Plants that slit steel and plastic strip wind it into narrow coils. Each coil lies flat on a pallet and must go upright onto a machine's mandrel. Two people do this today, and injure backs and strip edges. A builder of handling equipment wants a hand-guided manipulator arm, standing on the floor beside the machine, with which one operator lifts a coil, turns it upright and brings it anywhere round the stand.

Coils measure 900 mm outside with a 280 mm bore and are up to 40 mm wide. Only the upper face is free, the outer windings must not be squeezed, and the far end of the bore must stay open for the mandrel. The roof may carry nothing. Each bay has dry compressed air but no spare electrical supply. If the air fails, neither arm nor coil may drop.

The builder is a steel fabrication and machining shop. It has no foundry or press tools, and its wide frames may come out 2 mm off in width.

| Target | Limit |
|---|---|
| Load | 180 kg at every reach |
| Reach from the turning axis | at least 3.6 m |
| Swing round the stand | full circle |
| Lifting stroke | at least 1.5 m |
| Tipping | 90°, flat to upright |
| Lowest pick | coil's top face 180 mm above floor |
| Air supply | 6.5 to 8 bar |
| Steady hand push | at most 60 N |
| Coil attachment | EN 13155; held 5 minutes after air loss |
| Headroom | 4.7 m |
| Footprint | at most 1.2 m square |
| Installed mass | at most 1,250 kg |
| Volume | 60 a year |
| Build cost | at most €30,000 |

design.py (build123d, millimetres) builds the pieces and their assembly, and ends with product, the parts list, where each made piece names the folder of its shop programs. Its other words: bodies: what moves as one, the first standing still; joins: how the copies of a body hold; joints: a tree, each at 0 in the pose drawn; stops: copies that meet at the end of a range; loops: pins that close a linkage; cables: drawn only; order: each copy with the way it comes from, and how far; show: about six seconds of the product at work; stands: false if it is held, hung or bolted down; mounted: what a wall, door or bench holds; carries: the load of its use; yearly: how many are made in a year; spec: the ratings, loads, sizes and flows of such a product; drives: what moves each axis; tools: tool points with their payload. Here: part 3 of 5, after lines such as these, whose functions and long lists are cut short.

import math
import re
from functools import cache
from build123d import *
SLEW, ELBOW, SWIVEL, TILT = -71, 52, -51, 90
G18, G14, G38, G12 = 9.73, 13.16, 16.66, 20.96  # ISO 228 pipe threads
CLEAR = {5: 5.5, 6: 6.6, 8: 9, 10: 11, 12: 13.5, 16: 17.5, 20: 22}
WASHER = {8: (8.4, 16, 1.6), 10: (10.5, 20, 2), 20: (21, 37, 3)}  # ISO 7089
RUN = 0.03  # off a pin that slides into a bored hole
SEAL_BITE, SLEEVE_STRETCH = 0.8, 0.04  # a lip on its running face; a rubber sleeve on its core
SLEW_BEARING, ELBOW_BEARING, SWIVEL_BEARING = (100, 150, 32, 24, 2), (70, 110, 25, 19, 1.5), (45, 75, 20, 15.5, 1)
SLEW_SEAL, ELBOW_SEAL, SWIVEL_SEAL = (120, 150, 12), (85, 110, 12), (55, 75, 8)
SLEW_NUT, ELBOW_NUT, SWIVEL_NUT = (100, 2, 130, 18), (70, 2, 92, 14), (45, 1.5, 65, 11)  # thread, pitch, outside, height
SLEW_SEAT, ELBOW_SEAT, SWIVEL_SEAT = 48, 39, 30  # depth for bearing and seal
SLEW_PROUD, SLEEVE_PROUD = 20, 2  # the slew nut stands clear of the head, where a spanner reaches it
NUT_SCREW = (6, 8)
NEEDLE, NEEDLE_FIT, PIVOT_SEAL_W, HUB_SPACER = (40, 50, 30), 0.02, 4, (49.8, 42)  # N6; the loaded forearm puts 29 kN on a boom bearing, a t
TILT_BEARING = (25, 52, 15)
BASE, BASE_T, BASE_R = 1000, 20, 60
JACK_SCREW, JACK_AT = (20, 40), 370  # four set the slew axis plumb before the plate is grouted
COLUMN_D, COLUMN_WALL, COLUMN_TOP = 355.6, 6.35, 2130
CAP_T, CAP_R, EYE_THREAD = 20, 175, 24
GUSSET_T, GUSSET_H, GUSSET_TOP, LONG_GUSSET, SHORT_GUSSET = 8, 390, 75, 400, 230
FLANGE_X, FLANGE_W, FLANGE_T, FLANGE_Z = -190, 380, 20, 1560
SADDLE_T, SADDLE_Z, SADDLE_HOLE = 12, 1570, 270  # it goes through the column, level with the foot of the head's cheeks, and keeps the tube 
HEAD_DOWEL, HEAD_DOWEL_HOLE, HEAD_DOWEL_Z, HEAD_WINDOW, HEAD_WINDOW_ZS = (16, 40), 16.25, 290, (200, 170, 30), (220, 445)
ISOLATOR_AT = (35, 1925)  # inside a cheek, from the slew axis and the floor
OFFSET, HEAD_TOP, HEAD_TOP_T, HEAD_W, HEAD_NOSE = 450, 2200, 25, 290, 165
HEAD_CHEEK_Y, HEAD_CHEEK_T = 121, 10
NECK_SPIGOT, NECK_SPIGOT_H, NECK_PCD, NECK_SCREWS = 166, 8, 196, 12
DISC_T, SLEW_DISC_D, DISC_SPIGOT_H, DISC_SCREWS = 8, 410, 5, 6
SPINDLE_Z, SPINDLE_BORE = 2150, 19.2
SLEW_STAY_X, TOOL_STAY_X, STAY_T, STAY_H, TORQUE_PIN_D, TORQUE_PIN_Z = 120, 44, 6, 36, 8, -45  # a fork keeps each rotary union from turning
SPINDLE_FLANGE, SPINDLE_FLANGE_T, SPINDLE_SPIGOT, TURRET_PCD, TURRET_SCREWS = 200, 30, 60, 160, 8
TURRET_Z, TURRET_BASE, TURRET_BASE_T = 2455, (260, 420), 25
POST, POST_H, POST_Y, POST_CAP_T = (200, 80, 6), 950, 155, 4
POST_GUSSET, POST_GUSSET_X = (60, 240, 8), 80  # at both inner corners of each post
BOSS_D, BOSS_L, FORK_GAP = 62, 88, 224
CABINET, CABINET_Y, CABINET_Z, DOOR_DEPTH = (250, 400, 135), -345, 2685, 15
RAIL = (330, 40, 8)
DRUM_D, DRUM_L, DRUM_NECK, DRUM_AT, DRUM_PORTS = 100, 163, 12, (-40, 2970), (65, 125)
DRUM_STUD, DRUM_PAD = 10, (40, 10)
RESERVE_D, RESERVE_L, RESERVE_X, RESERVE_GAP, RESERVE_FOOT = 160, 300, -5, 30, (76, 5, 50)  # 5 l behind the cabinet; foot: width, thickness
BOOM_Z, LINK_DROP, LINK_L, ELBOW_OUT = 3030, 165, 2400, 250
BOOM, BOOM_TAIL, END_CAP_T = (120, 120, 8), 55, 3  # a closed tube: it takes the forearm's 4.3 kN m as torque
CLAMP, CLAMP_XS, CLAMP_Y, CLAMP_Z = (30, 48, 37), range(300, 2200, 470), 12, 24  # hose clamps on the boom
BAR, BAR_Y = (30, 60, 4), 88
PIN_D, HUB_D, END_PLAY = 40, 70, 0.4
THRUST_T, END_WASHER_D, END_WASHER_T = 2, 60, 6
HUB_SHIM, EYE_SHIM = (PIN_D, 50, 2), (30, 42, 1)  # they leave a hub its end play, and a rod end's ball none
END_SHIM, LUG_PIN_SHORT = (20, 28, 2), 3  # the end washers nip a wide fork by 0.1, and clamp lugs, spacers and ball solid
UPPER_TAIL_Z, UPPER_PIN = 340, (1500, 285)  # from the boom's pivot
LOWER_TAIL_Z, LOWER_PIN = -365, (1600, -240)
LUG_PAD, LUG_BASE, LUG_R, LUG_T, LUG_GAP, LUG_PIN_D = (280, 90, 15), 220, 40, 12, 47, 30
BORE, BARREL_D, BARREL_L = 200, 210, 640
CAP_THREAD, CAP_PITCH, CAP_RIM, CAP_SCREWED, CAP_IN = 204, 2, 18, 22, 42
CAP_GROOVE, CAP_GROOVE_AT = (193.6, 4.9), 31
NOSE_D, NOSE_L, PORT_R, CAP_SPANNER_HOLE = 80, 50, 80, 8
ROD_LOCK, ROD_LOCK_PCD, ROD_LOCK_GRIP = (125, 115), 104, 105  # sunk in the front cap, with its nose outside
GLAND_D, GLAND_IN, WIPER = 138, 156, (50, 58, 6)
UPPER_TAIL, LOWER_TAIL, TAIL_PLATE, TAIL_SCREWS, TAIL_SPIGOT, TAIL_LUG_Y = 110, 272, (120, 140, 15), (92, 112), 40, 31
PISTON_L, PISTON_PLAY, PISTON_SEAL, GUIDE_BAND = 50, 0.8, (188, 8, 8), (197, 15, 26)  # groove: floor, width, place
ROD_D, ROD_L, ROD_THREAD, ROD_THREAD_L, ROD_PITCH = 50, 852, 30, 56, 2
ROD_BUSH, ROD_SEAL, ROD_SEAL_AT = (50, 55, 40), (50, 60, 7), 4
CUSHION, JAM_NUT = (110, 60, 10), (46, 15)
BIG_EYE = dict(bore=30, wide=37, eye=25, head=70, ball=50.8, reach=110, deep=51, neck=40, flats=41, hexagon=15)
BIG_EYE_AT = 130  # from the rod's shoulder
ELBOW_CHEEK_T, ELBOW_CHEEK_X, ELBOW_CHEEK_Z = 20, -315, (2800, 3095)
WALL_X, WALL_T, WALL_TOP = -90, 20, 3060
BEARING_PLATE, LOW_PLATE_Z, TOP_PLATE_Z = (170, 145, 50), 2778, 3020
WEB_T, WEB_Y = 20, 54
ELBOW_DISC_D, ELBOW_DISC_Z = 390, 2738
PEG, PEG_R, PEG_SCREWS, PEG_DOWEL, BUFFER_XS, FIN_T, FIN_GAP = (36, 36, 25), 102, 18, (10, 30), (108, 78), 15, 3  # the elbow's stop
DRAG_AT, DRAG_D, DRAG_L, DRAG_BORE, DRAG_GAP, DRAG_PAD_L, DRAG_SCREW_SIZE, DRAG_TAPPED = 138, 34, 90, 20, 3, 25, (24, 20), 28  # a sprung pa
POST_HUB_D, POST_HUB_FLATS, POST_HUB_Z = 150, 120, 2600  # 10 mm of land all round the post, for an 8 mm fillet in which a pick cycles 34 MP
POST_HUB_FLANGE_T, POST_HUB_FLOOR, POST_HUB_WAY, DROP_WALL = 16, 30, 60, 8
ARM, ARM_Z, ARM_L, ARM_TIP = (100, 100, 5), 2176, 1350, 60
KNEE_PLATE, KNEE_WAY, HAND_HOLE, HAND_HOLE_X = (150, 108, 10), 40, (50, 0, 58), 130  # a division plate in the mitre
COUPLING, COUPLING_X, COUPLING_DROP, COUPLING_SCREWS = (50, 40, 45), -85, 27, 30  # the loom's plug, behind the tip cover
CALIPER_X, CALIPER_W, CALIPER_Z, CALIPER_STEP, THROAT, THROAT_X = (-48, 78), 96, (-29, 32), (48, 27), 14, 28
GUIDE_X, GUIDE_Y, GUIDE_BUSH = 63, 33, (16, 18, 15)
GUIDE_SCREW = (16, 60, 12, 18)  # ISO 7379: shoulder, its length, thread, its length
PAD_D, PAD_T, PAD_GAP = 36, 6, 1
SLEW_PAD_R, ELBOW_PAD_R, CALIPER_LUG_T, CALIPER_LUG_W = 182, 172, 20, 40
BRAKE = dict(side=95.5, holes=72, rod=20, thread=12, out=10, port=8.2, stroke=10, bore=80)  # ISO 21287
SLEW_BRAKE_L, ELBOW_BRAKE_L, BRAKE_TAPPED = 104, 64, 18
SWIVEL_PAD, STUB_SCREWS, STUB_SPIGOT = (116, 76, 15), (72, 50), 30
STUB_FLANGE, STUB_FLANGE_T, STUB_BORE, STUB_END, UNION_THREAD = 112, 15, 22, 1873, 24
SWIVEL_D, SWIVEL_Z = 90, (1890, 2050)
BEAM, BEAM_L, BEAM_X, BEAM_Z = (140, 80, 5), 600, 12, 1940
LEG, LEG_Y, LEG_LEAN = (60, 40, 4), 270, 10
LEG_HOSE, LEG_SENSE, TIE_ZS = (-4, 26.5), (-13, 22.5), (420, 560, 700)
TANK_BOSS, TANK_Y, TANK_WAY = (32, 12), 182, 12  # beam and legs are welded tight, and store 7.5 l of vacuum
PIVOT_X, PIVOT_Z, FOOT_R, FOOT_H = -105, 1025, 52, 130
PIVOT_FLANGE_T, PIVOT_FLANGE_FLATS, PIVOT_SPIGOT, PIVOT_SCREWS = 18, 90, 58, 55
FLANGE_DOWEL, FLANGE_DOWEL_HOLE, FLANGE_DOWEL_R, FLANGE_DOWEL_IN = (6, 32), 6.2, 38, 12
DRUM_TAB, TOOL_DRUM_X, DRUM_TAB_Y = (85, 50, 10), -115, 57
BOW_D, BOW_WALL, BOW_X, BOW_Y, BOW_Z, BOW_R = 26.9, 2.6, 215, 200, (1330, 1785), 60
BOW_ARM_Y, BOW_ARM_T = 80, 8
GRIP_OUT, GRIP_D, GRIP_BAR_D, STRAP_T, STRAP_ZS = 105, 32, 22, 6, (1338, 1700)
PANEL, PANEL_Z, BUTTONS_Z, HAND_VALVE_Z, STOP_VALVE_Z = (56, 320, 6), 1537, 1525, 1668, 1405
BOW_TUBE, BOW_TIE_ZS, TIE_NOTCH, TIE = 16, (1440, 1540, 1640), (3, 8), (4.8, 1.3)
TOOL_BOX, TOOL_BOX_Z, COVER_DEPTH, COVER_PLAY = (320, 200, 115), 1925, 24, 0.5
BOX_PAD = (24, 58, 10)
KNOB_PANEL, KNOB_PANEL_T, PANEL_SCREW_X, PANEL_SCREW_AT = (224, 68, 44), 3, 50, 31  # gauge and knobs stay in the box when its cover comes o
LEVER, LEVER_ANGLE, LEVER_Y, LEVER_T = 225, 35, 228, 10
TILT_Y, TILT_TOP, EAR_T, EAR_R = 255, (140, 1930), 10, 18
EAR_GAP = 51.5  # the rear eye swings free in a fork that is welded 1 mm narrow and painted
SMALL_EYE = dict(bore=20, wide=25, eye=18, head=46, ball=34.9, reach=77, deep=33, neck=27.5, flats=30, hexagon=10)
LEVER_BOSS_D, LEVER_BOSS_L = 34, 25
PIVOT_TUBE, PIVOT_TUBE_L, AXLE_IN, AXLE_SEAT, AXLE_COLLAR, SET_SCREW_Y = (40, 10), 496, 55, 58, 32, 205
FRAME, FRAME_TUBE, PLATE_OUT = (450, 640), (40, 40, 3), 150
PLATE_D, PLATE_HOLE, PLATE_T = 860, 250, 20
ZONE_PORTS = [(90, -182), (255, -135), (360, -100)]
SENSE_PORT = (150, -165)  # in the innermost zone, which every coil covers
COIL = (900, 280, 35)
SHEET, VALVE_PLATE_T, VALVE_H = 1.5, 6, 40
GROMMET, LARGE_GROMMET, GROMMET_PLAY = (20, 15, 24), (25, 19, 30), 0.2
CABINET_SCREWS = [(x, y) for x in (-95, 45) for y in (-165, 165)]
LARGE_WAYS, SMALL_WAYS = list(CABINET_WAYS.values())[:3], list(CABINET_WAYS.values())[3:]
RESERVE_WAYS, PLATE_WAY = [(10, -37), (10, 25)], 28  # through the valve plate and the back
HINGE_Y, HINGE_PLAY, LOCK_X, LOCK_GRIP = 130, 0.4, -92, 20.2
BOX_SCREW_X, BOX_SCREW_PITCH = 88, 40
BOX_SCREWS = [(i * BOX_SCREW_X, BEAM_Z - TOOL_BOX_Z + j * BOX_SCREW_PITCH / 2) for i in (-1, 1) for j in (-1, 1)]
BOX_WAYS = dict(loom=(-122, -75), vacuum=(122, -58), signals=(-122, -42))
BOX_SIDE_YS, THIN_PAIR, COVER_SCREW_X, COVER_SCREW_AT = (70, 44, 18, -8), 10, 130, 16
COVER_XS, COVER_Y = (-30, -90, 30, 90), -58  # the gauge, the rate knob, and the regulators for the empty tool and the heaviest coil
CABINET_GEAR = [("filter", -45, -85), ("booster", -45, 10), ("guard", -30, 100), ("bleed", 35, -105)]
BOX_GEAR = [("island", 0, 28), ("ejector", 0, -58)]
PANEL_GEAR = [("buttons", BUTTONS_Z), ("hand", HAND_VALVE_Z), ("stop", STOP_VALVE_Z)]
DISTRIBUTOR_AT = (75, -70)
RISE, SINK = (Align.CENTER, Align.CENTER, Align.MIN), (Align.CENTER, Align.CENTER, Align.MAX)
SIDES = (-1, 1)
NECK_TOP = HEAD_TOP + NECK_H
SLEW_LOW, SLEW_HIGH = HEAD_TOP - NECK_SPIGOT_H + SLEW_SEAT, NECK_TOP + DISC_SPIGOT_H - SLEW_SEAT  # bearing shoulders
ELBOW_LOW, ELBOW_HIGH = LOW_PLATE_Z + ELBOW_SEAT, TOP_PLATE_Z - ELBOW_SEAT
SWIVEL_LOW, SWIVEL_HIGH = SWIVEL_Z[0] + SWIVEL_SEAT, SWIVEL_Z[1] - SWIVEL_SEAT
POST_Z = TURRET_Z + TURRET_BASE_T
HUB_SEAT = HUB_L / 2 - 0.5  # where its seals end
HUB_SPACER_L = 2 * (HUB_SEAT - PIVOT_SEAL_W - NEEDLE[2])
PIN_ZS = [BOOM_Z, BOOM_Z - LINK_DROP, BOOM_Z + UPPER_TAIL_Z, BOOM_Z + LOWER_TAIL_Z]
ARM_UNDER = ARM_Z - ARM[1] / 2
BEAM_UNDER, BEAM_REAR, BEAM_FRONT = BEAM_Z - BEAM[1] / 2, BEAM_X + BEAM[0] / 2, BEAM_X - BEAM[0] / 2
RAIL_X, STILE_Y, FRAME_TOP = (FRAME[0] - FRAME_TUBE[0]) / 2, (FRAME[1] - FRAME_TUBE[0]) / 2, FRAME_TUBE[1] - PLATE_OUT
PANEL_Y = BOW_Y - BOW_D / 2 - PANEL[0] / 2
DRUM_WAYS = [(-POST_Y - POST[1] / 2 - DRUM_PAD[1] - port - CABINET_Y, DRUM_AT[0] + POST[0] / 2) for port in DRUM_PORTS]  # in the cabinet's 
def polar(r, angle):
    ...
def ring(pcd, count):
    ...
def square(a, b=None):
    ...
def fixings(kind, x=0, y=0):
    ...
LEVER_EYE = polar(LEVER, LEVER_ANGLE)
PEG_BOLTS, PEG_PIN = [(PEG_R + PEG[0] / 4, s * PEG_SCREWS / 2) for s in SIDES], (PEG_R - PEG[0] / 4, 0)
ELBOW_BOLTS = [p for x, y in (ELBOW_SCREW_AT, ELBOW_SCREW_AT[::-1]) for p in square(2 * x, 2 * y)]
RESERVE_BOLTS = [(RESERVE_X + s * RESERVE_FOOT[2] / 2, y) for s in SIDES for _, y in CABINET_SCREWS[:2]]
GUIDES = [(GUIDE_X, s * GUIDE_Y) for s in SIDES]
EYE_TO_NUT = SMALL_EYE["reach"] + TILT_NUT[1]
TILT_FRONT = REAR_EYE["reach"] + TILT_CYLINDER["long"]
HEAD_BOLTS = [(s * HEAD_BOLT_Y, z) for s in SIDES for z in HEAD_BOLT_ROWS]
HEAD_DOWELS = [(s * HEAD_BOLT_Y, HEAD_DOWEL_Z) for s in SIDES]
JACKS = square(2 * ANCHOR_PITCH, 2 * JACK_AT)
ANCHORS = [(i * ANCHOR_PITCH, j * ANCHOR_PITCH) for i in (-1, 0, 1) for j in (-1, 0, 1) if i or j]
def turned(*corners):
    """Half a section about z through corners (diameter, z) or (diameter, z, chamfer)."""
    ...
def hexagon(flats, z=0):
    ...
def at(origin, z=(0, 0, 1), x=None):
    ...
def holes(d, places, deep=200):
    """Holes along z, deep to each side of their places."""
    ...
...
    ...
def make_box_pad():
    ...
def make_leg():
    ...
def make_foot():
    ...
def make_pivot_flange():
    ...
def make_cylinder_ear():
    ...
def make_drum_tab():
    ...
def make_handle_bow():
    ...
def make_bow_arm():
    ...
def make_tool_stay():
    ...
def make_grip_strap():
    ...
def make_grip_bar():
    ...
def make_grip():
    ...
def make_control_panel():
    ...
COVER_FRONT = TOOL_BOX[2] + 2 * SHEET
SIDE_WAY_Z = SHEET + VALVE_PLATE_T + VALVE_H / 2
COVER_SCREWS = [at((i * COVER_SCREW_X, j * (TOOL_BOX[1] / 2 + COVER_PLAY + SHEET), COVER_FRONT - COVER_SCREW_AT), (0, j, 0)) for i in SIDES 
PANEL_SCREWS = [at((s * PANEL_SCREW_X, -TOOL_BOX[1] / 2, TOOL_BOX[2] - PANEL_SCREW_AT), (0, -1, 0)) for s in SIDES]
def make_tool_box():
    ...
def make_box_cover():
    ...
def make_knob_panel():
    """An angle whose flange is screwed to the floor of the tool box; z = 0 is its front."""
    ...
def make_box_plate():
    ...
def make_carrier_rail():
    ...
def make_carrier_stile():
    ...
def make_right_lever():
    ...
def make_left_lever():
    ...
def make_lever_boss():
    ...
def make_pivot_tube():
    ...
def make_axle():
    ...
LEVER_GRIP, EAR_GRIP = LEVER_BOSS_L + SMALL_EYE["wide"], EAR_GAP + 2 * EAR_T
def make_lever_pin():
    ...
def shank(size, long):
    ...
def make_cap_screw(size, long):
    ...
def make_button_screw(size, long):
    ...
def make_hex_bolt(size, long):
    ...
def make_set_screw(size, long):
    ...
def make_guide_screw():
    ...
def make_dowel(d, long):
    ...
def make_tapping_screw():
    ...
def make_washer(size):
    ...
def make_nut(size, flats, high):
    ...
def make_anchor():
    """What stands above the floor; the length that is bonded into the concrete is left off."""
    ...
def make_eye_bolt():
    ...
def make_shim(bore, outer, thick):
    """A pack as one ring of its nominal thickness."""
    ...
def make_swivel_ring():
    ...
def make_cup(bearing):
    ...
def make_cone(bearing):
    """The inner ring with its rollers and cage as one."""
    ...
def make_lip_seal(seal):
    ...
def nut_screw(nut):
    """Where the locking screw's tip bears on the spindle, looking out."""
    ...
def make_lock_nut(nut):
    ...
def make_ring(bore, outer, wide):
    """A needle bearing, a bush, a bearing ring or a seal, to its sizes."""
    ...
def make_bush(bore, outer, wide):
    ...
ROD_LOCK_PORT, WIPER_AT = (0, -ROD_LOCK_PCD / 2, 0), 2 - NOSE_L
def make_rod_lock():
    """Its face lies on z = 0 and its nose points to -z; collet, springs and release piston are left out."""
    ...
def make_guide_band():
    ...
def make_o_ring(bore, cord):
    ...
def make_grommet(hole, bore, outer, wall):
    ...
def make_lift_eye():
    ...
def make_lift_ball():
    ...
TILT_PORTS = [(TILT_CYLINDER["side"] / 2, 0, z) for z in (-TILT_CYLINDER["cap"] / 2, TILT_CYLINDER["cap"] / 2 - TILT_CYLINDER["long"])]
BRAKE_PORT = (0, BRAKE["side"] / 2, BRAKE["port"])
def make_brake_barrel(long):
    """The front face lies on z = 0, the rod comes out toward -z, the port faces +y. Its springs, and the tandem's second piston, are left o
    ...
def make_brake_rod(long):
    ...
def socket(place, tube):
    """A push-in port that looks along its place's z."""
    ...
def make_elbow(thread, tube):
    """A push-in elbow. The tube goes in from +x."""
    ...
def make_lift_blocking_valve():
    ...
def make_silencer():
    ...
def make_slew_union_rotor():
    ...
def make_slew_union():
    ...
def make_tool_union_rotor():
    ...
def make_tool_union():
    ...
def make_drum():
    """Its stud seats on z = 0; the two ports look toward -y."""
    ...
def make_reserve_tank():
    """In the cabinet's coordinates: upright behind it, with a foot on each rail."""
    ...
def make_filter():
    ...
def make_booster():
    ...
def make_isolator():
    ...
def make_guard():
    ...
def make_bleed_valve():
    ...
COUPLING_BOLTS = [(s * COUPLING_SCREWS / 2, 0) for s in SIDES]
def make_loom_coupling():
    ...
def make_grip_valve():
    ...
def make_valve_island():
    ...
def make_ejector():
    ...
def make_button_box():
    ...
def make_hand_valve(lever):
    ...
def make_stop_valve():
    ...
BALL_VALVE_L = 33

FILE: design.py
@cache
def make_gauge():
    with BuildPart() as part:
        revolve(turned((0, -16), (G14, -16, 0.6), (G14, 0), (42, 0), (42, 22, 1), (37, 22), (37, 20), (0, 20)), Axis.Z)
        socket(at((0, 0, -16), (0, 0, -1)), 4)
    return part.part


KNOB_PORTS = [at((s * THIN_PAIR / 2, 0, -24), (0, 0, -1)) for s in SIDES]


@cache
def make_knob():
    with BuildPart() as part:
        revolve(turned((0, -24), (22, -24, 1), (22, 0), (29, 0), (29, 8, 1.5), (0, 8)), Axis.Z)
        Box(7, 24, 20, align=RISE)
        for place in KNOB_PORTS:
            socket(place, 4)
    return part.part


@cache
def make_hinge_pin(hand):
    """Weld-on hinge whose pin points to +y (1) or -y (-1); its wings lie on x = 0."""
    with BuildPart() as part:
        with Locations(at((6, 0, 0), (0, hand, 0))):
            Cylinder(5, 30, align=SINK)
            Cylinder(3, 18, align=RISE)
        with Locations((0, -15 * hand, 0)):
            Box(3, 30, 12, align=(Align.MIN, Align.CENTER, Align.MAX))
    return part.part


@cache
def make_hinge_socket(hand):
    with BuildPart() as part:
        with Locations(at((6, 0, 0), (0, hand, 0))):
            Cylinder(5, 30, align=RISE)
        with Locations((0, 15 * hand, 0)):
            Box(2.5, 30, 10, align=(Align.MIN, Align.CENTER, Align.MIN))
        holes(6.1, [at((6, 0, 0), (0, 1, 0))], 20)
    return part.part


@cache
def make_lock_barrel():
    with BuildPart() as part:
        shank(19, 20)
        Box(19, 16, 60, mode=Mode.INTERSECT)
        revolve(turned((0, 0), (28, 0), (28, 5, 2), (0, 5)), Axis.Z)
        with Locations((0, 0, 5)):
            Box(2.3, 8, 16, mode=Mode.SUBTRACT)  # keyway
        holes(5, [(0, 0, -20)], 9)
    return part.part


@cache
def make_lock_cam():
    with BuildPart() as part:
        with BuildSketch(Plane.XY.offset(-LOCK_GRIP)):
            with Locations((8, 0)):
                RectangleRounded(36, 16, 4, align=(Align.MAX, Align.CENTER))
        extrude(amount=-2)
        with Locations((0, 0, -LOCK_GRIP)):
            Cylinder(6, LOCK_GRIP - 20, align=RISE)
            Cylinder(2.5, 7, align=RISE)
        extrude(hexagon(8, -LOCK_GRIP - 2), -3.5)
    return part.part


@cache
def make_tube_plug():
    stem = BOW_D - 2 * BOW_WALL + 0.08
    with BuildPart() as part:
        revolve(turned((0, -4), (BOW_D, -4, 2), (BOW_D, 0), (stem, 0), (stem, 12, 1), (stem - 4, 12), (stem - 4, 0), (0, 0)), Axis.Z)
    return part.part


@cache
def make_hose_tie():
    """Round a leg and the two tubes that lie on its inner face."""
    (x, y), (wide, strap) = LEG_HOSE, TIE
    with BuildPart() as part:
        for thick, mode in ((strap, Mode.ADD), (0, Mode.SUBTRACT)):
            with BuildSketch() as band:
                RectangleRounded(LEG[0] + 2 * thick, LEG[1] + 2 * thick, 2 * LEG[2] + thick)
                with Locations((x - 2.5, y - 4)):
                    RectangleRounded(18 + 2 * thick, 21 + 2 * thick, 6 + thick)
            extrude(band.sketch, wide, mode=mode)
        with Locations((x + 18, LEG[1] / 2, wide / 2)):
            Box(7, 5, 8, align=(Align.CENTER, Align.MIN, Align.CENTER))
    return part.part


@cache
def make_handle_tie():
    """Round the handle bow and the stop valve's tube."""
    wide, strap = TIE
    with BuildPart() as part:
        for thick, mode in ((strap, Mode.ADD), (0, Mode.SUBTRACT)):
            with BuildSketch() as band:
                Circle(BOW_D / 2 + thick)
                with Locations((-BOW_TUBE / 2, 0)):
                    SlotCenterToCenter(BOW_TUBE, 5 + 2 * thick)
            extrude(band.sketch, wide / 2, both=True, mode=mode)
        with Locations((BOW_D / 2 + strap / 2, 0)):
            Box(5, 7, 8, align=(Align.MIN, Align.CENTER, Align.CENTER))
    return part.part


@cache
def make_hose_clamp():
    """Its two halves and their cover plate as one."""
    with BuildPart() as part:
        with BuildSketch():
            RectangleRounded(*CLAMP[:2], 4)
        extrude(amount=CLAMP[2])
        for side, tube in zip(SIDES, (6, 14)):
            holes(tube + 0.2, [at((0, side * CLAMP_Y, CLAMP_Z), (1, 0, 0))])
        holes(CLEAR[6], [(0, 0)])
    return part.part


@cache
def make_coil():
    return flat_ring(*COIL)


# ================================================================ where things stand

FLIP = Rot(180, 0, 0)


def up(z):
    return Pos(0, 0, z)


def upright(x, y, z, thick):
    """For a plate that stands in a plane along x, centred on y."""
    return Pos(x, y + thick / 2, z) * Rot(90, 0, 0)


def across(x, y, z):
    """For a piece whose x runs along y and whose y is up."""
    return at((x, y, z), (1, 0, 0), (0, 1, 0))


def sideways(x, y, z, side):
    """For a round piece whose z points to one side."""
    return at((x, y, z), (0, side, 0), (1, 0, 0))


def aimed(start, end, y=0):
    """For a cylinder between two pins (x, z): z toward the rod's end, y along the pins."""
    way = Vector(end[0] - start[0], 0, end[1] - start[1]).normalized()
    return at((start[0], y, start[1]), way, (-way.Z, 0, way.X))


def pattern(frame, points, z=0):
    return [frame * Pos(x, y, z) for x, y in points]


FLOOR = Rot(0, 0, 45)
AXIS = Pos(-OFFSET, 0, 0)
TURRET = AXIS * Rot(0, 0, SLEW)
HEAD = TURRET * Pos(LINK_L + ELBOW_OUT, 0, 0)
FOREARM = HEAD * Rot(0, 0, ELBOW)
TIP = FOREARM * Pos(ARM_L, 0, 0)
TOOL = TIP * Rot(0, 0, SWIVEL)
CARRIER = TOOL * Pos(PIVOT_X, 0, PIVOT_Z) * Rot(0, TILT, 0)
BOLTING = across(FLANGE_X - 2 * FLANGE_T, 0, FLANGE_Z)
CUPBOARD = TURRET * across(-POST[0] / 2, CABINET_Y, CABINET_Z)
DOOR = CUPBOARD * up(CABINET[2] + DOOR_DEPTH)
BOX_X = BEAM_REAR + BOX_PAD[2]
BOX = TOOL * across(BOX_X, 0, TOOL_BOX_Z)
TURNED_OVER = Rot(0, 180, 0)
HINGES = [CUPBOARD * Pos(CABINET[0] / 2, s * HINGE_Y, CABINET[2]) for s in SIDES]  # one of each hand, so that the door can't be lifted off

PIVOTS = [(0, PIN_ZS[0]), (LINK_L, PIN_ZS[0]), (0, PIN_ZS[1]), (LINK_L, PIN_ZS[1]), (0, PIN_ZS[2]), (0, PIN_ZS[3])]  # boom, lower link, upper and lower cylinder
LUG_PINS = [(x, BOOM_Z + z) for x, z in (UPPER_PIN, LOWER_PIN)]
PINS = [(0, z, TURRET_FORK) for z in PIN_ZS] + [(LINK_L, z, ELBOW_FORK) for z in PIN_ZS[:2]] + [(x, z, LUG_FORK) for x, z in LUG_PINS]
TAILS = [TURRET * aimed(a, b) for a, b in zip(PIVOTS[4:], LUG_PINS)]
TAIL_PLATES = [tail * up(long) for tail, long in zip(TAILS, (UPPER_TAIL, LOWER_TAIL))]
REAR_CAPS = [plate * up(TAIL_PLATE[2] + CAP_RIM) for plate in TAIL_PLATES]
FRONT_CAPS = [cap * up(BARREL_L) * FLIP for cap in REAR_CAPS]
LIFT_EYES = [tail * up(math.dist(a, b)) for tail, a, b in zip(TAILS, PIVOTS[4:], LUG_PINS)]
RODS = [eye * up(-BIG_EYE_AT - ROD_L) for eye in LIFT_EYES]
PISTONS = [rod * up(-PISTON_L) for rod in RODS]
CAP_PORT = at((-PORT_R, 0, -CAP_RIM), (0, 0, -1), (0, 1, 0))
BLOCKING_VALVES = [FRONT_CAPS[0] * CAP_PORT, REAR_CAPS[1] * CAP_PORT]  # the upper cylinder pulls, the lower one pushes
ROD_LOCKS = [cap * up(-CAP_RIM) * Rot(0, 0, turn) for cap, turn in zip(FRONT_CAPS, (0, 180))]
LOCK_ELBOWS = [lock * at(ROD_LOCK_PORT, (0, 0, -1), (s, 0, 0)) for lock, s in zip(ROD_LOCKS, SIDES)]

CALIPERS = [TURRET * at((-SLEW_PAD_R, 0, NECK_TOP + DISC_T / 2), (0, 0, 1), (-1, 0, 0)), HEAD * at((0, -ELBOW_PAD_R, ELBOW_DISC_MID), (0, 0, 1), (0, -1, 0))]
BRAKES = [caliper * up(CALIPER_Z[1]) for caliper in CALIPERS]
BRAKE_ELBOWS = [brake * at(BRAKE_PORT, (0, 1, 0), way) for brake, way in zip(BRAKES, ((1, 0, 0), (0, 0, 1)))]
DRAG = HEAD * Pos(WALL_X + DRAG_D / 2, DRAG_AT, ELBOW_FLANGE_Z)
LOOM_COUPLING = TIP * Pos(COUPLING_X, 0, ARM_Z + ARM[1] / 2 - ARM[2])

SLEW_BEARINGS = [AXIS * up(SLEW_LOW) * FLIP, AXIS * up(SLEW_HIGH)]
ELBOW_BEARINGS = [HEAD * up(ELBOW_LOW) * FLIP, HEAD * up(ELBOW_HIGH)]
SWIVEL_BEARINGS = [TOOL * up(SWIVEL_LOW) * FLIP, TOOL * up(SWIVEL_HIGH)]
NUTS = [SLEW_BEARINGS[0] * up(SLEW_SEAT + SLEW_PROUD + SLEW_NUT[3]) * FLIP, ELBOW_BEARINGS[1] * up(ELBOW_SEAT + SLEEVE_PROUD + ELBOW_NUT[3]) * TURNED_OVER,
        SWIVEL_BEARINGS[0] * up(SWIVEL_SEAT + SLEEVE_PROUD + SWIVEL_NUT[3]) * FLIP]
SUPPLY_ELBOW = TURRET * up(POST_Z - 1) * Rot(0, 0, 207)  # between the rear gusset and the slew brake
DRUMS = [TURRET * at((DRUM_AT[0], -POST_Y - POST[1] / 2 - DRUM_PAD[1], DRUM_AT[1]), (0, -1, 0), (1, 0, 0)), TOOL * at((TOOL_DRUM_X, DRUM_TAB_Y, BEAM_Z), (0, 1, 0), (-1, 0, 0))]

LEGS = [TOOL * Pos(PIVOT_X, s * LEG_Y, PIVOT_Z) * Rot(0, LEG_LEAN, 0) for s in SIDES]
PIVOT_FLANGES = [TOOL * sideways(PIVOT_X, s * (LEG_Y + LEG[1] / 2), PIVOT_Z, s) for s in SIDES]
EYE_AT = tuple(Vector(PIVOT_X, PIVOT_Z) + Vector(*polar(LEVER, LEVER_ANGLE - TILT)))[:2]
TILT_TOPS = [TOOL * aimed(TILT_TOP, EYE_AT, s * TILT_Y) for s in SIDES]
TILT_BARRELS = [top * up(TILT_FRONT) for top in TILT_TOPS]
TILT_EYES = [top * up(math.dist(TILT_TOP, EYE_AT)) for top in TILT_TOPS]
TILT_RODS = [eye * up(-EYE_TO_NUT) for eye in TILT_EYES]
THROTTLES = [barrel * at(port, (1, 0, 0), (0, 0, -1)) for barrel in TILT_BARRELS for port in TILT_PORTS]
LEVER_BOSSES = [CARRIER * sideways(LEVER_EYE[0], s * (TILT_Y - SMALL_EYE["wide"] / 2 - LEVER_BOSS_L), LEVER_EYE[1], s) for s in SIDES]
EAR_PINS = [TOOL * sideways(TILT_TOP[0], s * (TILT_Y - EAR_GRIP / 2), TILT_TOP[1], s) for s in SIDES]
PIN_TIPS = [p * up(EAR_GRIP) for p in EAR_PINS] + [p * up(LEVER_GRIP) for p in LEVER_BOSSES]
PANELS = [TOOL * across(BOW_X + PANEL[2] / 2, s * PANEL_Y, 0) for s in SIDES]
TANK_PORTS = [TOOL * at((0, s * TANK_Y, BEAM_UNDER - TANK_BOSS[1]), (0, 0, -1), (-s, 0, 0)) for s in SIDES]  # to the plate, and from the reservoir
PLATE = CARRIER * up(-PLATE_OUT - PLATE_T)
ZONE_ELBOWS = [CARRIER * Pos(x, y, BALL_VALVE_L - PLATE_OUT) * Rot(0, 0, turn) for (x, y), turn in zip(ZONE_PORTS, (90, 180, 180))]
SENSE_ELBOW = CARRIER * Pos(*SENSE_PORT, -PLATE_OUT) * Rot(0, 0, 180)
DISTRIBUTOR = CARRIER * at((DISTRIBUTOR_AT[0], LEVER_T / 2 - LEVER_Y, DISTRIBUTOR_AT[1]), (0, 1, 0), (-1, 0, 0))

GEAR = [(kind, frame * Pos(x, y, SHEET + VALVE_PLATE_T)) for frame, gear in ((CUPBOARD, CABINET_GEAR), (BOX, BOX_GEAR)) for kind, x, y in gear]
GEAR += [(kind, panel * Pos(0, z, 0)) for panel in PANELS for kind, z in PANEL_GEAR]
GEAR += [("isolator", AXIS * at((ISOLATOR_AT[0], HEAD_CHEEK_Y - HEAD_CHEEK_T / 2, ISOLATOR_AT[1]), (0, -1, 0), (0, 0, 1)))]
GROMMETS = pattern(CUPBOARD, SMALL_WAYS) + [CUPBOARD * at((x, CABINET[1] / 2, z), (0, -1, 0)) for x, z in DRUM_WAYS]
GROMMETS += pattern(BOX, BOX_WAYS.values()) + [BOX * at((s * TOOL_BOX[0] / 2, y, SIDE_WAY_Z), (-s, 0, 0)) for s in SIDES for y in BOX_SIDE_YS] + pattern(CUPBOARD, RESERVE_WAYS)
COVER_GEAR = [BOX * Pos(x, COVER_Y, TOOL_BOX[2]) for x in COVER_XS]


def gear(kind):
    return [place for name, place in GEAR if name == kind]


if __name__ == "__main__":
    assembly = Compound(children=[
        FLOOR * make_base_plate(),  # Base plate-1
        *[p * make_anchor() for p in pattern(FLOOR, ANCHORS, BASE_T)],  # Anchor
        *[p * make_hex_bolt(*JACK_SCREW) for p in pattern(FLOOR, JACKS, JACK_SCREW[1])],  # Jack screw
        up(BASE_T) * make_column(),  # Column-1
        *[Rot(0, 0, 90 * k) * upright(COLUMN_D / 2, 0, BASE_T, GUSSET_T) * make_long_gusset() for k in range(4)],  # Long gusset
        *[FLOOR * Rot(0, 0, 90 * k) * upright(COLUMN_D / 2, 0, BASE_T, GUSSET_T) * make_short_gusset() for k in range(4)],  # Short gusset
        up(COLUMN_TOP - CAP_T) * make_column_cap(),  # Column cap-1
        up(COLUMN_TOP) * make_eye_bolt(),  # Lifting eye-1
        up(SADDLE_Z) * make_saddle(),  # Saddle-1
        up(SADDLE_Z + SADDLE_T) * make_column_top(),  # Column top-1
        BOLTING * up(FLANGE_T) * make_column_flange(),  # Column flange-1
        *[p * make_dowel(*HEAD_DOWEL) for p in pattern(BOLTING, HEAD_DOWELS)],  # Head dowel
        BOLTING * make_head_back(),  # Head back-1
        *[upright(-OFFSET, s * HEAD_CHEEK_Y, HEAD_TOP - HEAD_TOP_T, HEAD_CHEEK_T) * make_head_cheek() for s in SIDES],  # Head cheek
        AXIS * up(HEAD_TOP - HEAD_TOP_T) * make_head_top(),  # Head top-1
        *[p * FLIP * make_washer(20) for p in pattern(BOLTING, HEAD_BOLTS)],  # Head washer
        *[p * FLIP * make_hex_bolt(20, 45) for p in pattern(BOLTING, HEAD_BOLTS, -WASHER[20][2])],  # Head bolt
        *[p * make_isolator() for p in gear("isolator")],  # Isolator

        AXIS * up(HEAD_TOP) * make_neck(),  # Neck-1
        *[p * FLIP * make_cap_screw(16, 50) for p in pattern(AXIS, ring(NECK_PCD, NECK_SCREWS), HEAD_TOP - HEAD_TOP_T)],  # Neck screw
        *[p * make_cup(SLEW_BEARING) for p in SLEW_BEARINGS],  # Slew cup
        *[p * make_cone(SLEW_BEARING) for p in SLEW_BEARINGS],  # Slew cone

        *[p * up(SLEW_SEAT - 1) * FLIP * make_lip_seal(SLEW_SEAL) for p in SLEW_BEARINGS],  # Slew seal
        TURRET * up(SPINDLE_Z) * make_slew_spindle(),  # Slew spindle-1
        SLEW_BEARINGS[0] * up(SLEW_BEARING[2]) * make_slew_sleeve(),  # Slew sleeve-1
        NUTS[0] * make_lock_nut(SLEW_NUT),  # Slew nut-1
        AXIS * up(NECK_TOP) * make_slew_disc(),  # Slew disc-1
        *[p * make_button_screw(8, 20) for p in pattern(AXIS, ring(NECK_PCD, DISC_SCREWS), NECK_TOP + DISC_T)],  # Disc screw
        AXIS * up(SPINDLE_Z) * make_slew_union_rotor(),  # Slew union rotor-1
        AXIS * up(SPINDLE_Z) * make_slew_union(),  # Slew union-1
        AXIS * across(SLEW_STAY_X, 0, SPINDLE_Z + TORQUE_PIN_Z) * make_slew_stay(),  # Slew stay-1
        SUPPLY_ELBOW * make_elbow(G12, 16),  # Supply elbow-1

        TURRET * up(TURRET_Z) * make_turret_base(),  # Turret base-1
        *[p * make_cap_screw(16, 50) for p in pattern(TURRET, ring(TURRET_PCD, TURRET_SCREWS), POST_Z)],  # Turret screw
        *[TURRET * Pos(0, s * POST_Y, POST_Z) * make_post() for s in SIDES],  # Post
        DRUMS[0] * up(-DRUM_PAD[1]) * make_drum_pad(),  # Drum pad-1
        *[TURRET * Pos(0, s * POST_Y, POST_Z + POST_H) * make_post_cap() for s in SIDES],  # Post cap
        *[TURRET * sideways(0, s * FORK_GAP / 2, z, s) * make_pin_boss() for s in SIDES for z in PIN_ZS],  # Pin boss
        *[TURRET * Pos(k * POST_GUSSET_X, s * (POST_Y - POST[1] / 2), POST_Z) * Rot(0, 0, -90 * s) * upright(0, 0, 0, POST_GUSSET[2]) * make_post_gusset() for s in SIDES for k in SIDES],  # Post gusset
        *[CUPBOARD * Pos(0, y, -RAIL[2]) * make_cabinet_rail() for _, y in CABINET_SCREWS[:2]],  # Cabinet rail

        *[p * up(CALIPER_Z[0] + GUIDE_SCREW[1]) * make_caliper_lug() for p in CALIPERS],  # Caliper lug
        *[p * make_caliper() for p in CALIPERS],  # Caliper
        *[p * make_bush(*GUIDE_BUSH) for caliper in CALIPERS for z in (CALIPER_Z[0] + 0.5, CALIPER_STEP[1] - 0.5 - GUIDE_BUSH[2]) for p in pattern(caliper, GUIDES, z)],  # Guide bush
        *[p * up(z) * make_brake_pad() for z in (-DISC_T / 2 - PAD_GAP - PAD_T, PAD_FACE) for p in CALIPERS],  # Brake pad
        *[p * up(PAD_FACE + PAD_T) * make_pad_holder() for p in CALIPERS],  # Pad holder
        BRAKES[0] * make_brake_barrel(SLEW_BRAKE_L),  # Slew brake cylinder-1
        BRAKES[1] * make_brake_barrel(ELBOW_BRAKE_L),  # Elbow brake cylinder-1
        BRAKES[0] * make_brake_rod(SLEW_BRAKE_L),  # Slew brake rod-1
        BRAKES[1] * make_brake_rod(ELBOW_BRAKE_L),  # Elbow brake rod-1
        *[p * make_cap_screw(8, 120) for p in pattern(BRAKES[0], square(BRAKE["holes"]), SLEW_BRAKE_L)],  # Slew brake screw
        *[p * make_cap_screw(8, 80) for p in pattern(BRAKES[1], square(BRAKE["holes"]), ELBOW_BRAKE_L)],  # Elbow brake screw
        *[p * make_elbow(G18, 6) for p in BRAKE_ELBOWS],  # Brake elbow
        *[p * FLIP * make_guide_screw() for caliper in CALIPERS for p in pattern(caliper, GUIDES, CALIPER_Z[0] + GUIDE_SCREW[1])],  # Guide screw

        CUPBOARD * make_cabinet(),  # Cabinet-1
        DOOR * TURNED_OVER * make_cabinet_door(),  # Cabinet door-1
        HINGES[0] * make_hinge_pin(1),  # Hinge pin-1
        HINGES[0] * make_hinge_socket(1),  # Hinge socket-1
        HINGES[1] * make_hinge_pin(-1),  # Top hinge pin-1
        HINGES[1] * Pos(0, -HINGE_PLAY) * make_hinge_socket(-1),  # Top hinge socket-1
        DOOR * Pos(SHEET - CABINET[0] / 2, 0, -LOCK_GRIP) * make_lock_keeper(),  # Lock keeper-1
        DOOR * Pos(LOCK_X, 0, 0) * make_lock_barrel(),  # Lock barrel-1
        DOOR * Pos(LOCK_X, 0, -SHEET - 3) * make_nut(19, 22, 3),  # Lock nut-1
        DOOR * Pos(LOCK_X, 0, 0) * make_lock_cam(),  # Lock cam-1
        CUPBOARD * up(SHEET) * make_cabinet_plate(),  # Cabinet plate-1
        *[p * make_button_screw(8, 16) for p in pattern(CUPBOARD, CABINET_SCREWS, SHEET + VALVE_PLATE_T)],  # Cabinet screw
        *[p * make_filter() for p in gear("filter")],  # Filter
        *[p * make_booster() for p in gear("booster")],  # Balance regulator
        *[p * make_guard() for p in gear("guard")],  # Guard valve
        *[p * make_bleed_valve() for p in gear("bleed")],  # Bleed valve
        *[p * make_cap_screw(5, 45) for kind, place in GEAR for p in pattern(place, fixings(kind), VALVE_H)],  # Valve screw
        *[p * make_grommet(*GROMMET, SHEET) for p in GROMMETS],  # Grommet
        *[p * make_grommet(*LARGE_GROMMET, SHEET) for p in pattern(CUPBOARD, LARGE_WAYS)],  # Large grommet
        *[p * make_drum() for p in DRUMS],  # Reservoir
        CUPBOARD * make_reserve_tank(),  # Reserve tank-1
        *[p * FLIP * make_button_screw(8, 12) for p in pattern(CUPBOARD, RESERVE_BOLTS, -RAIL[2] - RESERVE_FOOT[1])],  # Reserve screw

        *[TURRET * sideways(x, 0, z, 1) * make_hub() for x, z in PIVOTS[:4]],  # Hub
        *[TURRET * sideways(x, 0, z, 1) * make_hub() for x, z in PIVOTS[4:]],  # Tail hub
        *[TURRET * sideways(x, -HUB_SPACER_L / 2, z, 1) * make_hub_spacer() for x, z in PIVOTS],  # Hub spacer
        *[TURRET * sideways(x, s * HUB_SPACER_L / 2, z, s) * make_ring(*NEEDLE) for x, z in PIVOTS for s in SIDES],  # Needle bearing
        *[TURRET * sideways(x, s * HUB_SEAT, z, -s) * make_ring(PIN_D - SEAL_BITE, NEEDLE[1], PIVOT_SEAL_W) for x, z in PIVOTS for s in SIDES],  # Pivot seal
        *[TURRET * sideways(x, s * (FORK_GAP / 2 - HUB_SHIM[2]), z, -s) * make_thrust_washer() for x, z in PIVOTS for s in SIDES],  # Thrust washer
        *[TURRET * sideways(x, s * FORK_GAP / 2, z, -s) * make_shim(*HUB_SHIM) for x, z in PIVOTS for s in SIDES],  # Hub shim
        *[TURRET * sideways(x, 0, z, 1) * make_turret_pin() for x, z, _ in PINS[:4]],  # Turret pin
        *[TURRET * sideways(x, 0, z, 1) * make_elbow_pin() for x, z, _ in PINS[4:6]],  # Elbow pin
        *[TURRET * sideways(x, 0, z, 1) * make_lug_pin() for x, z, _ in PINS[6:]],  # Lug pin
        *[TURRET * sideways(x, s * long / 2, z, -s) * make_shim(*END_SHIM) for x, z, long in PINS[:6] for s in SIDES],  # End shim
        *[TURRET * sideways(x, s * long / 2, z, s) * make_end_washer() for x, z, long in PINS for s in SIDES],  # End washer
        *[TURRET * sideways(x, s * (long / 2 + END_WASHER_T), z, s) * make_hex_bolt(12, 25) for x, z, long in PINS for s in SIDES],  # End bolt
        TURRET * up(BOOM_Z) * make_boom(),  # Boom-1
        *[TURRET * Pos(x, 0, BOOM_Z + BOOM[1] / 2) * make_hose_clamp() for x in CLAMP_XS],  # Hose clamp
        *[TURRET * Pos(x, 0, BOOM_Z + BOOM[1] / 2 + CLAMP[2]) * make_cap_screw(6, 45) for x in CLAMP_XS],  # Clamp screw
        *[TURRET * across(x, 0, BOOM_Z) * make_boom_cap() for x in (-BOOM_TAIL - END_CAP_T, LINK_L + BOOM_TAIL)],  # Boom cap
        *[TURRET * Pos(x, 0, BOOM_Z) * turn * up(BOOM[1] / 2) * make_lug_pad() for (x, _), turn in zip(LUG_PINS, (Location(), FLIP))],  # Lug pad
        *[TURRET * upright(LUG_PINS[0][0], s * (LUG_GAP + LUG_T) / 2, LUG_PINS[0][1], LUG_T) * make_upper_lug() for s in SIDES],  # Upper lug
        *[TURRET * upright(LUG_PINS[1][0], s * (LUG_GAP + LUG_T) / 2, LUG_PINS[1][1], LUG_T) * Rot(0, 0, 180) * make_lower_lug() for s in SIDES],  # Lower lug
        *[TURRET * sideways(x, s * BIG_EYE["wide"] / 2, z, s) * make_eye_spacer() for x, z in LUG_PINS for s in SIDES],  # Eye spacer
        *[TURRET * sideways(x, s * LUG_GAP / 2, z, -s) * make_shim(*EYE_SHIM) for x, z in LUG_PINS for s in SIDES],  # Eye shim
        *[TURRET * Pos(0, s * BAR_Y, PIN_ZS[1]) * make_lower_bar() for s in SIDES],  # Lower bar

        *[TAILS[0] * at((0, s * TAIL_LUG_Y - LUG_T / 2, 0), (0, 1, 0), (0, 0, 1)) * make_short_tail_lug() for s in SIDES],  # Short tail lug
        *[TAILS[1] * at((0, s * TAIL_LUG_Y - LUG_T / 2, 0), (0, 1, 0), (0, 0, 1)) * make_long_tail_lug() for s in SIDES],  # Long tail lug
        *[p * make_tail_plate() for p in TAIL_PLATES],  # Tail plate
        *[p * FLIP * make_cap_screw(12, 40) for plate in TAIL_PLATES for p in pattern(plate, square(*TAIL_SCREWS))],  # Tail screw
        *[p * make_rear_cap() for p in REAR_CAPS],  # Rear cap
        *[p * make_barrel() for p in REAR_CAPS],  # Barrel
        *[p * make_front_cap() for p in FRONT_CAPS],  # Front cap
        *[p * up(CAP_GROOVE_AT + CAP_GROOVE[1] / 2) * make_o_ring(193, 4) for p in REAR_CAPS + FRONT_CAPS],  # Cap ring
        *[p * up(GLAND_IN) * make_cushion() for p in FRONT_CAPS],  # Cushion
        *[p * up(BUSH_FLOOR - ROD_BUSH[2]) * make_bush(*ROD_BUSH) for p in FRONT_CAPS],  # Rod bush
        *[p * up(BUSH_FLOOR + ROD_SEAL_AT) * make_ring(ROD_D - 2 * SEAL_BITE, *ROD_SEAL[1:]) for p in FRONT_CAPS],  # Rod seal
        *[p * make_rod_lock() for p in ROD_LOCKS],  # Rod lock
        *[p * FLIP * make_cap_screw(8, 120) for lock in ROD_LOCKS for p in pattern(lock, ring(ROD_LOCK_PCD, 4), ROD_LOCK[1] - ROD_LOCK_GRIP)],  # Rod lock screw
        *[p * up(WIPER_AT) * make_ring(ROD_D - SEAL_BITE, *WIPER[1:]) for p in ROD_LOCKS],  # Rod wiper
        *[p * make_elbow(G18, 6) for p in LOCK_ELBOWS],  # Release throttle
        *[p * make_piston_rod() for p in RODS],  # Piston rod
        *[p * up(ROD_RING_AT) * make_o_ring(26, 2.5) for p in RODS],  # Rod ring
        *[p * make_piston() for p in PISTONS],  # Piston
        *[p * up(PISTON_SEAL[2] + 0.25) * make_ring(PISTON_SEAL[0], BORE + 2 * SEAL_BITE, PISTON_SEAL[1] - 0.5) for p in PISTONS],  # Piston seal
        *[p * up(GUIDE_BAND[2] + 0.1) * make_guide_band() for p in PISTONS],  # Guide band
        *[p * up(z - JAM_NUT[1]) * make_nut(ROD_THREAD, *JAM_NUT) for piston, eye in zip(PISTONS, LIFT_EYES) for p, z in ((piston, 0), (eye, -BIG_EYE["reach"]))],  # Rod nut
        *[p * make_lift_eye() for p in LIFT_EYES],  # Lift eye
        *[p * make_lift_ball() for p in LIFT_EYES],  # Lift ball
        *[p * make_lift_blocking_valve() for p in BLOCKING_VALVES],  # Blocking valve
        *[p * CAP_PORT * make_silencer() for p in (REAR_CAPS[0], FRONT_CAPS[1])],  # Silencer

        *[HEAD * upright(0, s * (FORK_GAP + ELBOW_CHEEK_T) / 2, BOOM_Z, ELBOW_CHEEK_T) * make_elbow_cheek() for s in SIDES],  # Elbow cheek
        HEAD * across(WALL_X - WALL_T, 0, LOW_PLATE_Z) * make_elbow_wall(),  # Elbow wall-1
        *[HEAD * p * make_bearing_plate() for p in (up(LOW_PLATE_Z + BEARING_PLATE[2]) * FLIP, up(TOP_PLATE_Z - BEARING_PLATE[2]))],  # Bearing plate
        *[HEAD * upright(WALL_X, s * WEB_Y, LOW_PLATE_Z + BEARING_PLATE[2], WEB_T) * make_elbow_web() for s in SIDES],  # Elbow web
        HEAD * upright(0, 0, LOW_PLATE_Z, FIN_T) * make_stop_fin(),  # Stop fin-1
        DRAG * up(DRAG_GAP) * make_drag_housing(),  # Drag housing-1
        DRAG * make_drag_pad(),  # Drag pad-1
        DRAG * up(DRAG_PAD_L) * make_drag_spring(),  # Drag spring-1
        DRAG * up(DRAG_GAP + DRAG_L) * make_set_screw(*DRAG_SCREW_SIZE),  # Drag screw-1
        *[p * make_cup(ELBOW_BEARING) for p in ELBOW_BEARINGS],  # Elbow cup
        *[p * make_cone(ELBOW_BEARING) for p in ELBOW_BEARINGS],  # Elbow cone
        *[p * up(ELBOW_SEAT - 1) * FLIP * make_lip_seal(ELBOW_SEAL) for p in ELBOW_BEARINGS],  # Elbow seal
        FOREARM * up(ELBOW_FLANGE_Z) * make_elbow_spindle(),  # Elbow spindle-1
        ELBOW_BEARINGS[1] * up(ELBOW_BEARING[2]) * make_elbow_sleeve(),  # Elbow sleeve-1
        NUTS[1] * make_lock_nut(ELBOW_NUT),  # Elbow nut-1
        FOREARM * up(ELBOW_DISC_Z) * make_elbow_disc(),  # Elbow disc-1
        *[p * FLIP * make_cap_screw(12, 40) for p in pattern(FOREARM, ELBOW_BOLTS, ELBOW_DISC_Z - POST_HUB_FLANGE_T)],  # Elbow screw
        FOREARM * up(ELBOW_FLANGE_Z) * make_stop_peg(),  # Stop peg-1
        *[FOREARM * up(ELBOW_FLANGE_Z) * p * make_stop_buffer() for p in (up(PEG[2]) * FLIP, Location())],  # Stop buffer
        FOREARM * Pos(*PEG_PIN, ELBOW_DISC_Z) * make_dowel(*PEG_DOWEL),  # Peg dowel-1
        *[p * FLIP * make_cap_screw(10, 30) for p in pattern(FOREARM, PEG_BOLTS, ELBOW_DISC_Z)],  # Peg screw
        FOREARM * up(POST_HUB_Z) * make_post_hub(),  # Post hub-1
        FOREARM * up(ARM_Z) * make_drop_post(),  # Drop post-1
        FOREARM * up(ARM_Z) * make_forearm(),  # Forearm-1
        FOREARM * up(ARM_Z) * Rot(0, -45, 0) * up(-KNEE_PLATE[2] / 2) * make_knee_plate(),  # Knee plate-1
        FOREARM * sideways(HAND_HOLE_X, ARM[0] / 2, ARM_Z, -1) * make_grommet(*HAND_HOLE, ARM[2]),  # Blind grommet-1
        LOOM_COUPLING * make_loom_coupling(),  # Loom coupling-1
        *[p * make_button_screw(6, 12) for p in pattern(LOOM_COUPLING, COUPLING_BOLTS, ARM[2])],  # Coupling screw
        TIP * up(ARM_UNDER + ARM[2]) * make_swivel_pad(),  # Swivel pad-1
        TIP * across(ARM_TIP, 0, ARM_Z) * make_tip_cover(),  # Tip cover-1
        *[TIP * across(ARM_TIP + END_CAP_T, s * TIP_SCREW_Y, ARM_Z + TIP_SCREW_Z) * make_button_screw(6, 12) for s in SIDES],  # Tip screw

        TIP * up(ARM_UNDER) * make_swivel_stub(),  # Swivel stub-1
        *[p * FLIP * make_cap_screw(12, 35) for p in pattern(TIP, square(*STUB_SCREWS), ARM_UNDER - STUB_FLANGE_T)],  # Stub screw
        TOOL * up(SWIVEL_Z[0]) * make_swivel_housing(),  # Swivel housing-1
        *[p * FLIP * make_swivel_ring() for p in SWIVEL_BEARINGS],  # Swivel ring
        *[p * make_cup(SWIVEL_BEARING) for p in SWIVEL_BEARINGS],  # Swivel cup
        *[p * make_cone(SWIVEL_BEARING) for p in SWIVEL_BEARINGS],  # Swivel cone
        *[p * up(SWIVEL_SEAT - 1) * FLIP * make_lip_seal(SWIVEL_SEAL) for p in SWIVEL_BEARINGS],  # Swivel seal
        SWIVEL_BEARINGS[0] * up(SWIVEL_BEARING[2]) * make_swivel_sleeve(),  # Swivel sleeve-1
        NUTS[2] * make_lock_nut(SWIVEL_NUT),  # Swivel nut-1
        *[p * nut_screw(nut) * up(NUT_SCREW[1]) * make_set_screw(*NUT_SCREW) for p, nut in zip(NUTS, (SLEW_NUT, ELBOW_NUT, SWIVEL_NUT))],  # Nut screw
        TOOL * up(STUB_END) * make_tool_union_rotor(),  # Tool union rotor-1
        TOOL * up(STUB_END) * make_tool_union(),  # Tool union-1
        TOOL * across(TOOL_STAY_X, 0, STUB_END + TORQUE_PIN_Z) * make_tool_stay(),  # Tool stay-1

        TOOL * Pos(BEAM_X, 0, BEAM_Z) * make_cross_beam(),  # Cross beam-1
        *[TOOL * sideways(BEAM_X, s * BEAM_L / 2, BEAM_Z, s) * make_beam_cap() for s in SIDES],  # Beam cap
        *[p * up(-TANK_BOSS[1]) * make_tank_boss() for p in TANK_PORTS],  # Tank boss
        TANK_PORTS[0] * make_grip_valve(),  # Grip valve-1
        TANK_PORTS[1] * make_elbow(G38, 8),  # Tank elbow-1
        *[TOOL * across(BEAM_REAR, s * BOX_SCREW_X, BEAM_Z) * make_box_pad() for s in SIDES],  # Box pad
        *[p * up(FOOT_H) * make_leg() for p in LEGS],  # Leg
        *[p * upright(0, 0, 0, LEG[1]) * make_foot() for p in LEGS],  # Foot
        *[LEGS[0] * up(z) * make_hose_tie() for z in TIE_ZS],  # Hose tie
        *[TOOL * upright(TILT_TOP[0], s * TILT_Y + k * (EAR_GAP + EAR_T) / 2, TILT_TOP[1], EAR_T) * make_cylinder_ear() for s in SIDES for k in SIDES],  # Cylinder ear
        TOOL * upright(TOOL_DRUM_X, DRUM_TAB_Y - DRUM_TAB[2] / 2, BEAM_Z, DRUM_TAB[2]) * make_drum_tab(),  # Drum tab-1
        *[TOOL * upright(BOW_X, s * BOW_ARM_Y, BOW_Z[1], BOW_ARM_T) * make_bow_arm() for s in SIDES],  # Bow arm
        TOOL * across(BOW_X, 0, BOW_Z[1]) * make_handle_bow(),  # Handle bow-1
        *[TOOL * Pos(BOW_X, s * BOW_Y, BOW_Z[0]) * make_tube_plug() for s in SIDES],  # Tube plug
        *[TOOL * Pos(BOW_X, s * BOW_Y, z) * make_grip_strap() for s in SIDES for z in STRAP_ZS],  # Grip strap
        *[p * Pos(0, PANEL_Z, -PANEL[2]) * make_control_panel() for p in PANELS],  # Control panel
        *[TOOL * Pos(BOW_X + GRIP_OUT, s * BOW_Y, STRAP_ZS[0] + STRAP_T) * make_grip_bar() for s in SIDES],  # Grip bar
        *[TOOL * Pos(BOW_X + GRIP_OUT, s * BOW_Y, STRAP_ZS[0] + STRAP_T + 1) * make_grip() for s in SIDES],  # Grip
        *[TOOL * Pos(BOW_X + GRIP_OUT, s * BOW_Y, 0) * p * make_button_screw(8, 20) for s in SIDES for p in (up(STRAP_ZS[0]) * FLIP, up(STRAP_ZS[1] + STRAP_T))],  # Grip screw
        *[p * make_button_box() for p in gear("buttons")],  # Button box
        gear("hand")[0] * make_hand_valve(24),  # Hand valve-1
        gear("hand")[1] * make_hand_valve(32),  # Balance valve-1
        *[p * make_stop_valve() for p in gear("stop")],  # Stop valve
        *[TOOL * Pos(BOW_X, s * BOW_Y, z) * make_handle_tie() for s in SIDES for z in BOW_TIE_ZS],  # Handle tie

        BOX * make_tool_box(),  # Tool box-1
        BOX * up(SHEET) * make_box_plate(),  # Box plate-1
        *[p * make_cap_screw(5, 16) for p in pattern(BOX, BOX_SCREWS, SHEET + VALVE_PLATE_T)],  # Box screw
        *[p * make_valve_island() for p in gear("island")],  # Valve island
        *[p * make_ejector() for p in gear("ejector")],  # Ejector
        BOX * up(COVER_FRONT) * TURNED_OVER * make_box_cover(),  # Box cover-1
        *[BOX * p * make_tapping_screw() for p in COVER_SCREWS],  # Cover screw
        BOX * up(TOOL_BOX[2]) * TURNED_OVER * make_knob_panel(),  # Knob panel-1
        *[BOX * p * make_button_screw(6, 8) for p in PANEL_SCREWS],  # Panel screw
        COVER_GEAR[0] * make_gauge(),  # Vacuum gauge-1
        COVER_GEAR[0] * up(-KNOB_PANEL_T - 4) * make_nut(G14, 17, 4),  # Gauge nut-1
        COVER_GEAR[1] * make_knob(),  # Rate knob-1
        *[p * make_knob() for p in COVER_GEAR[2:]],  # Pilot regulator
        *[p * up(-KNOB_PANEL_T - 2.5) * make_nut(22, 26, 2.5) for p in COVER_GEAR[1:]],  # Knob nut

        *[p * make_pivot_flange() for p in PIVOT_FLANGES],  # Pivot flange
        *[p * Pos(-FLANGE_DOWEL_R, 0, -FLANGE_DOWEL_IN) * make_dowel(*FLANGE_DOWEL) for p in PIVOT_FLANGES],  # Flange dowel
        *[p * make_ring(34, *TILT_BEARING[1:]) for p in PIVOT_FLANGES],  # Tilt outer ring
        *[p * make_ring(TILT_BEARING[0], 33.6, TILT_BEARING[2]) for p in PIVOT_FLANGES],  # Tilt inner ring
        *[p * make_washer(10) for flange in PIVOT_FLANGES for p in pattern(flange, square(PIVOT_SCREWS), PIVOT_FLANGE_T)],  # Flange washer
        *[p * make_cap_screw(10, 40) for flange in PIVOT_FLANGES for p in pattern(flange, square(PIVOT_SCREWS), PIVOT_FLANGE_T + WASHER[10][2])],  # Flange screw

        *[CARRIER * sideways(0, s * PIVOT_TUBE_L / 2, 0, s) * make_axle() for s in SIDES],  # Axle
        CARRIER * at((0, 0, 0), (0, 1, 0), (0, 0, 1)) * make_pivot_tube(),  # Pivot tube-1
        *[CARRIER * Pos(0, s * SET_SCREW_Y, (TILT_BEARING[0] - RUN) / 2 + 8) * make_set_screw(8, 8) for s in SIDES],  # Axle screw
        CARRIER * upright(0, -LEVER_Y, 0, LEVER_T) * make_left_lever(),  # Left lever-1
        CARRIER * upright(0, LEVER_Y, 0, LEVER_T) * make_right_lever(),  # Right lever-1
        *[p * make_lever_boss() for p in LEVER_BOSSES],  # Lever boss
        *[p * make_lever_pin() for p in LEVER_BOSSES],  # Lever pin
        *[CARRIER * Rot(0, 0, 90 * s) * Pos(0, -RAIL_X, FRAME_TOP - FRAME_TUBE[1] / 2) * make_carrier_rail() for s in SIDES],  # Carrier rail
        *[CARRIER * Rot(0, 0, 90 + 90 * s) * Pos(0, -STILE_Y, FRAME_TOP - FRAME_TUBE[1] / 2) * make_carrier_stile() for s in SIDES],  # Carrier stile
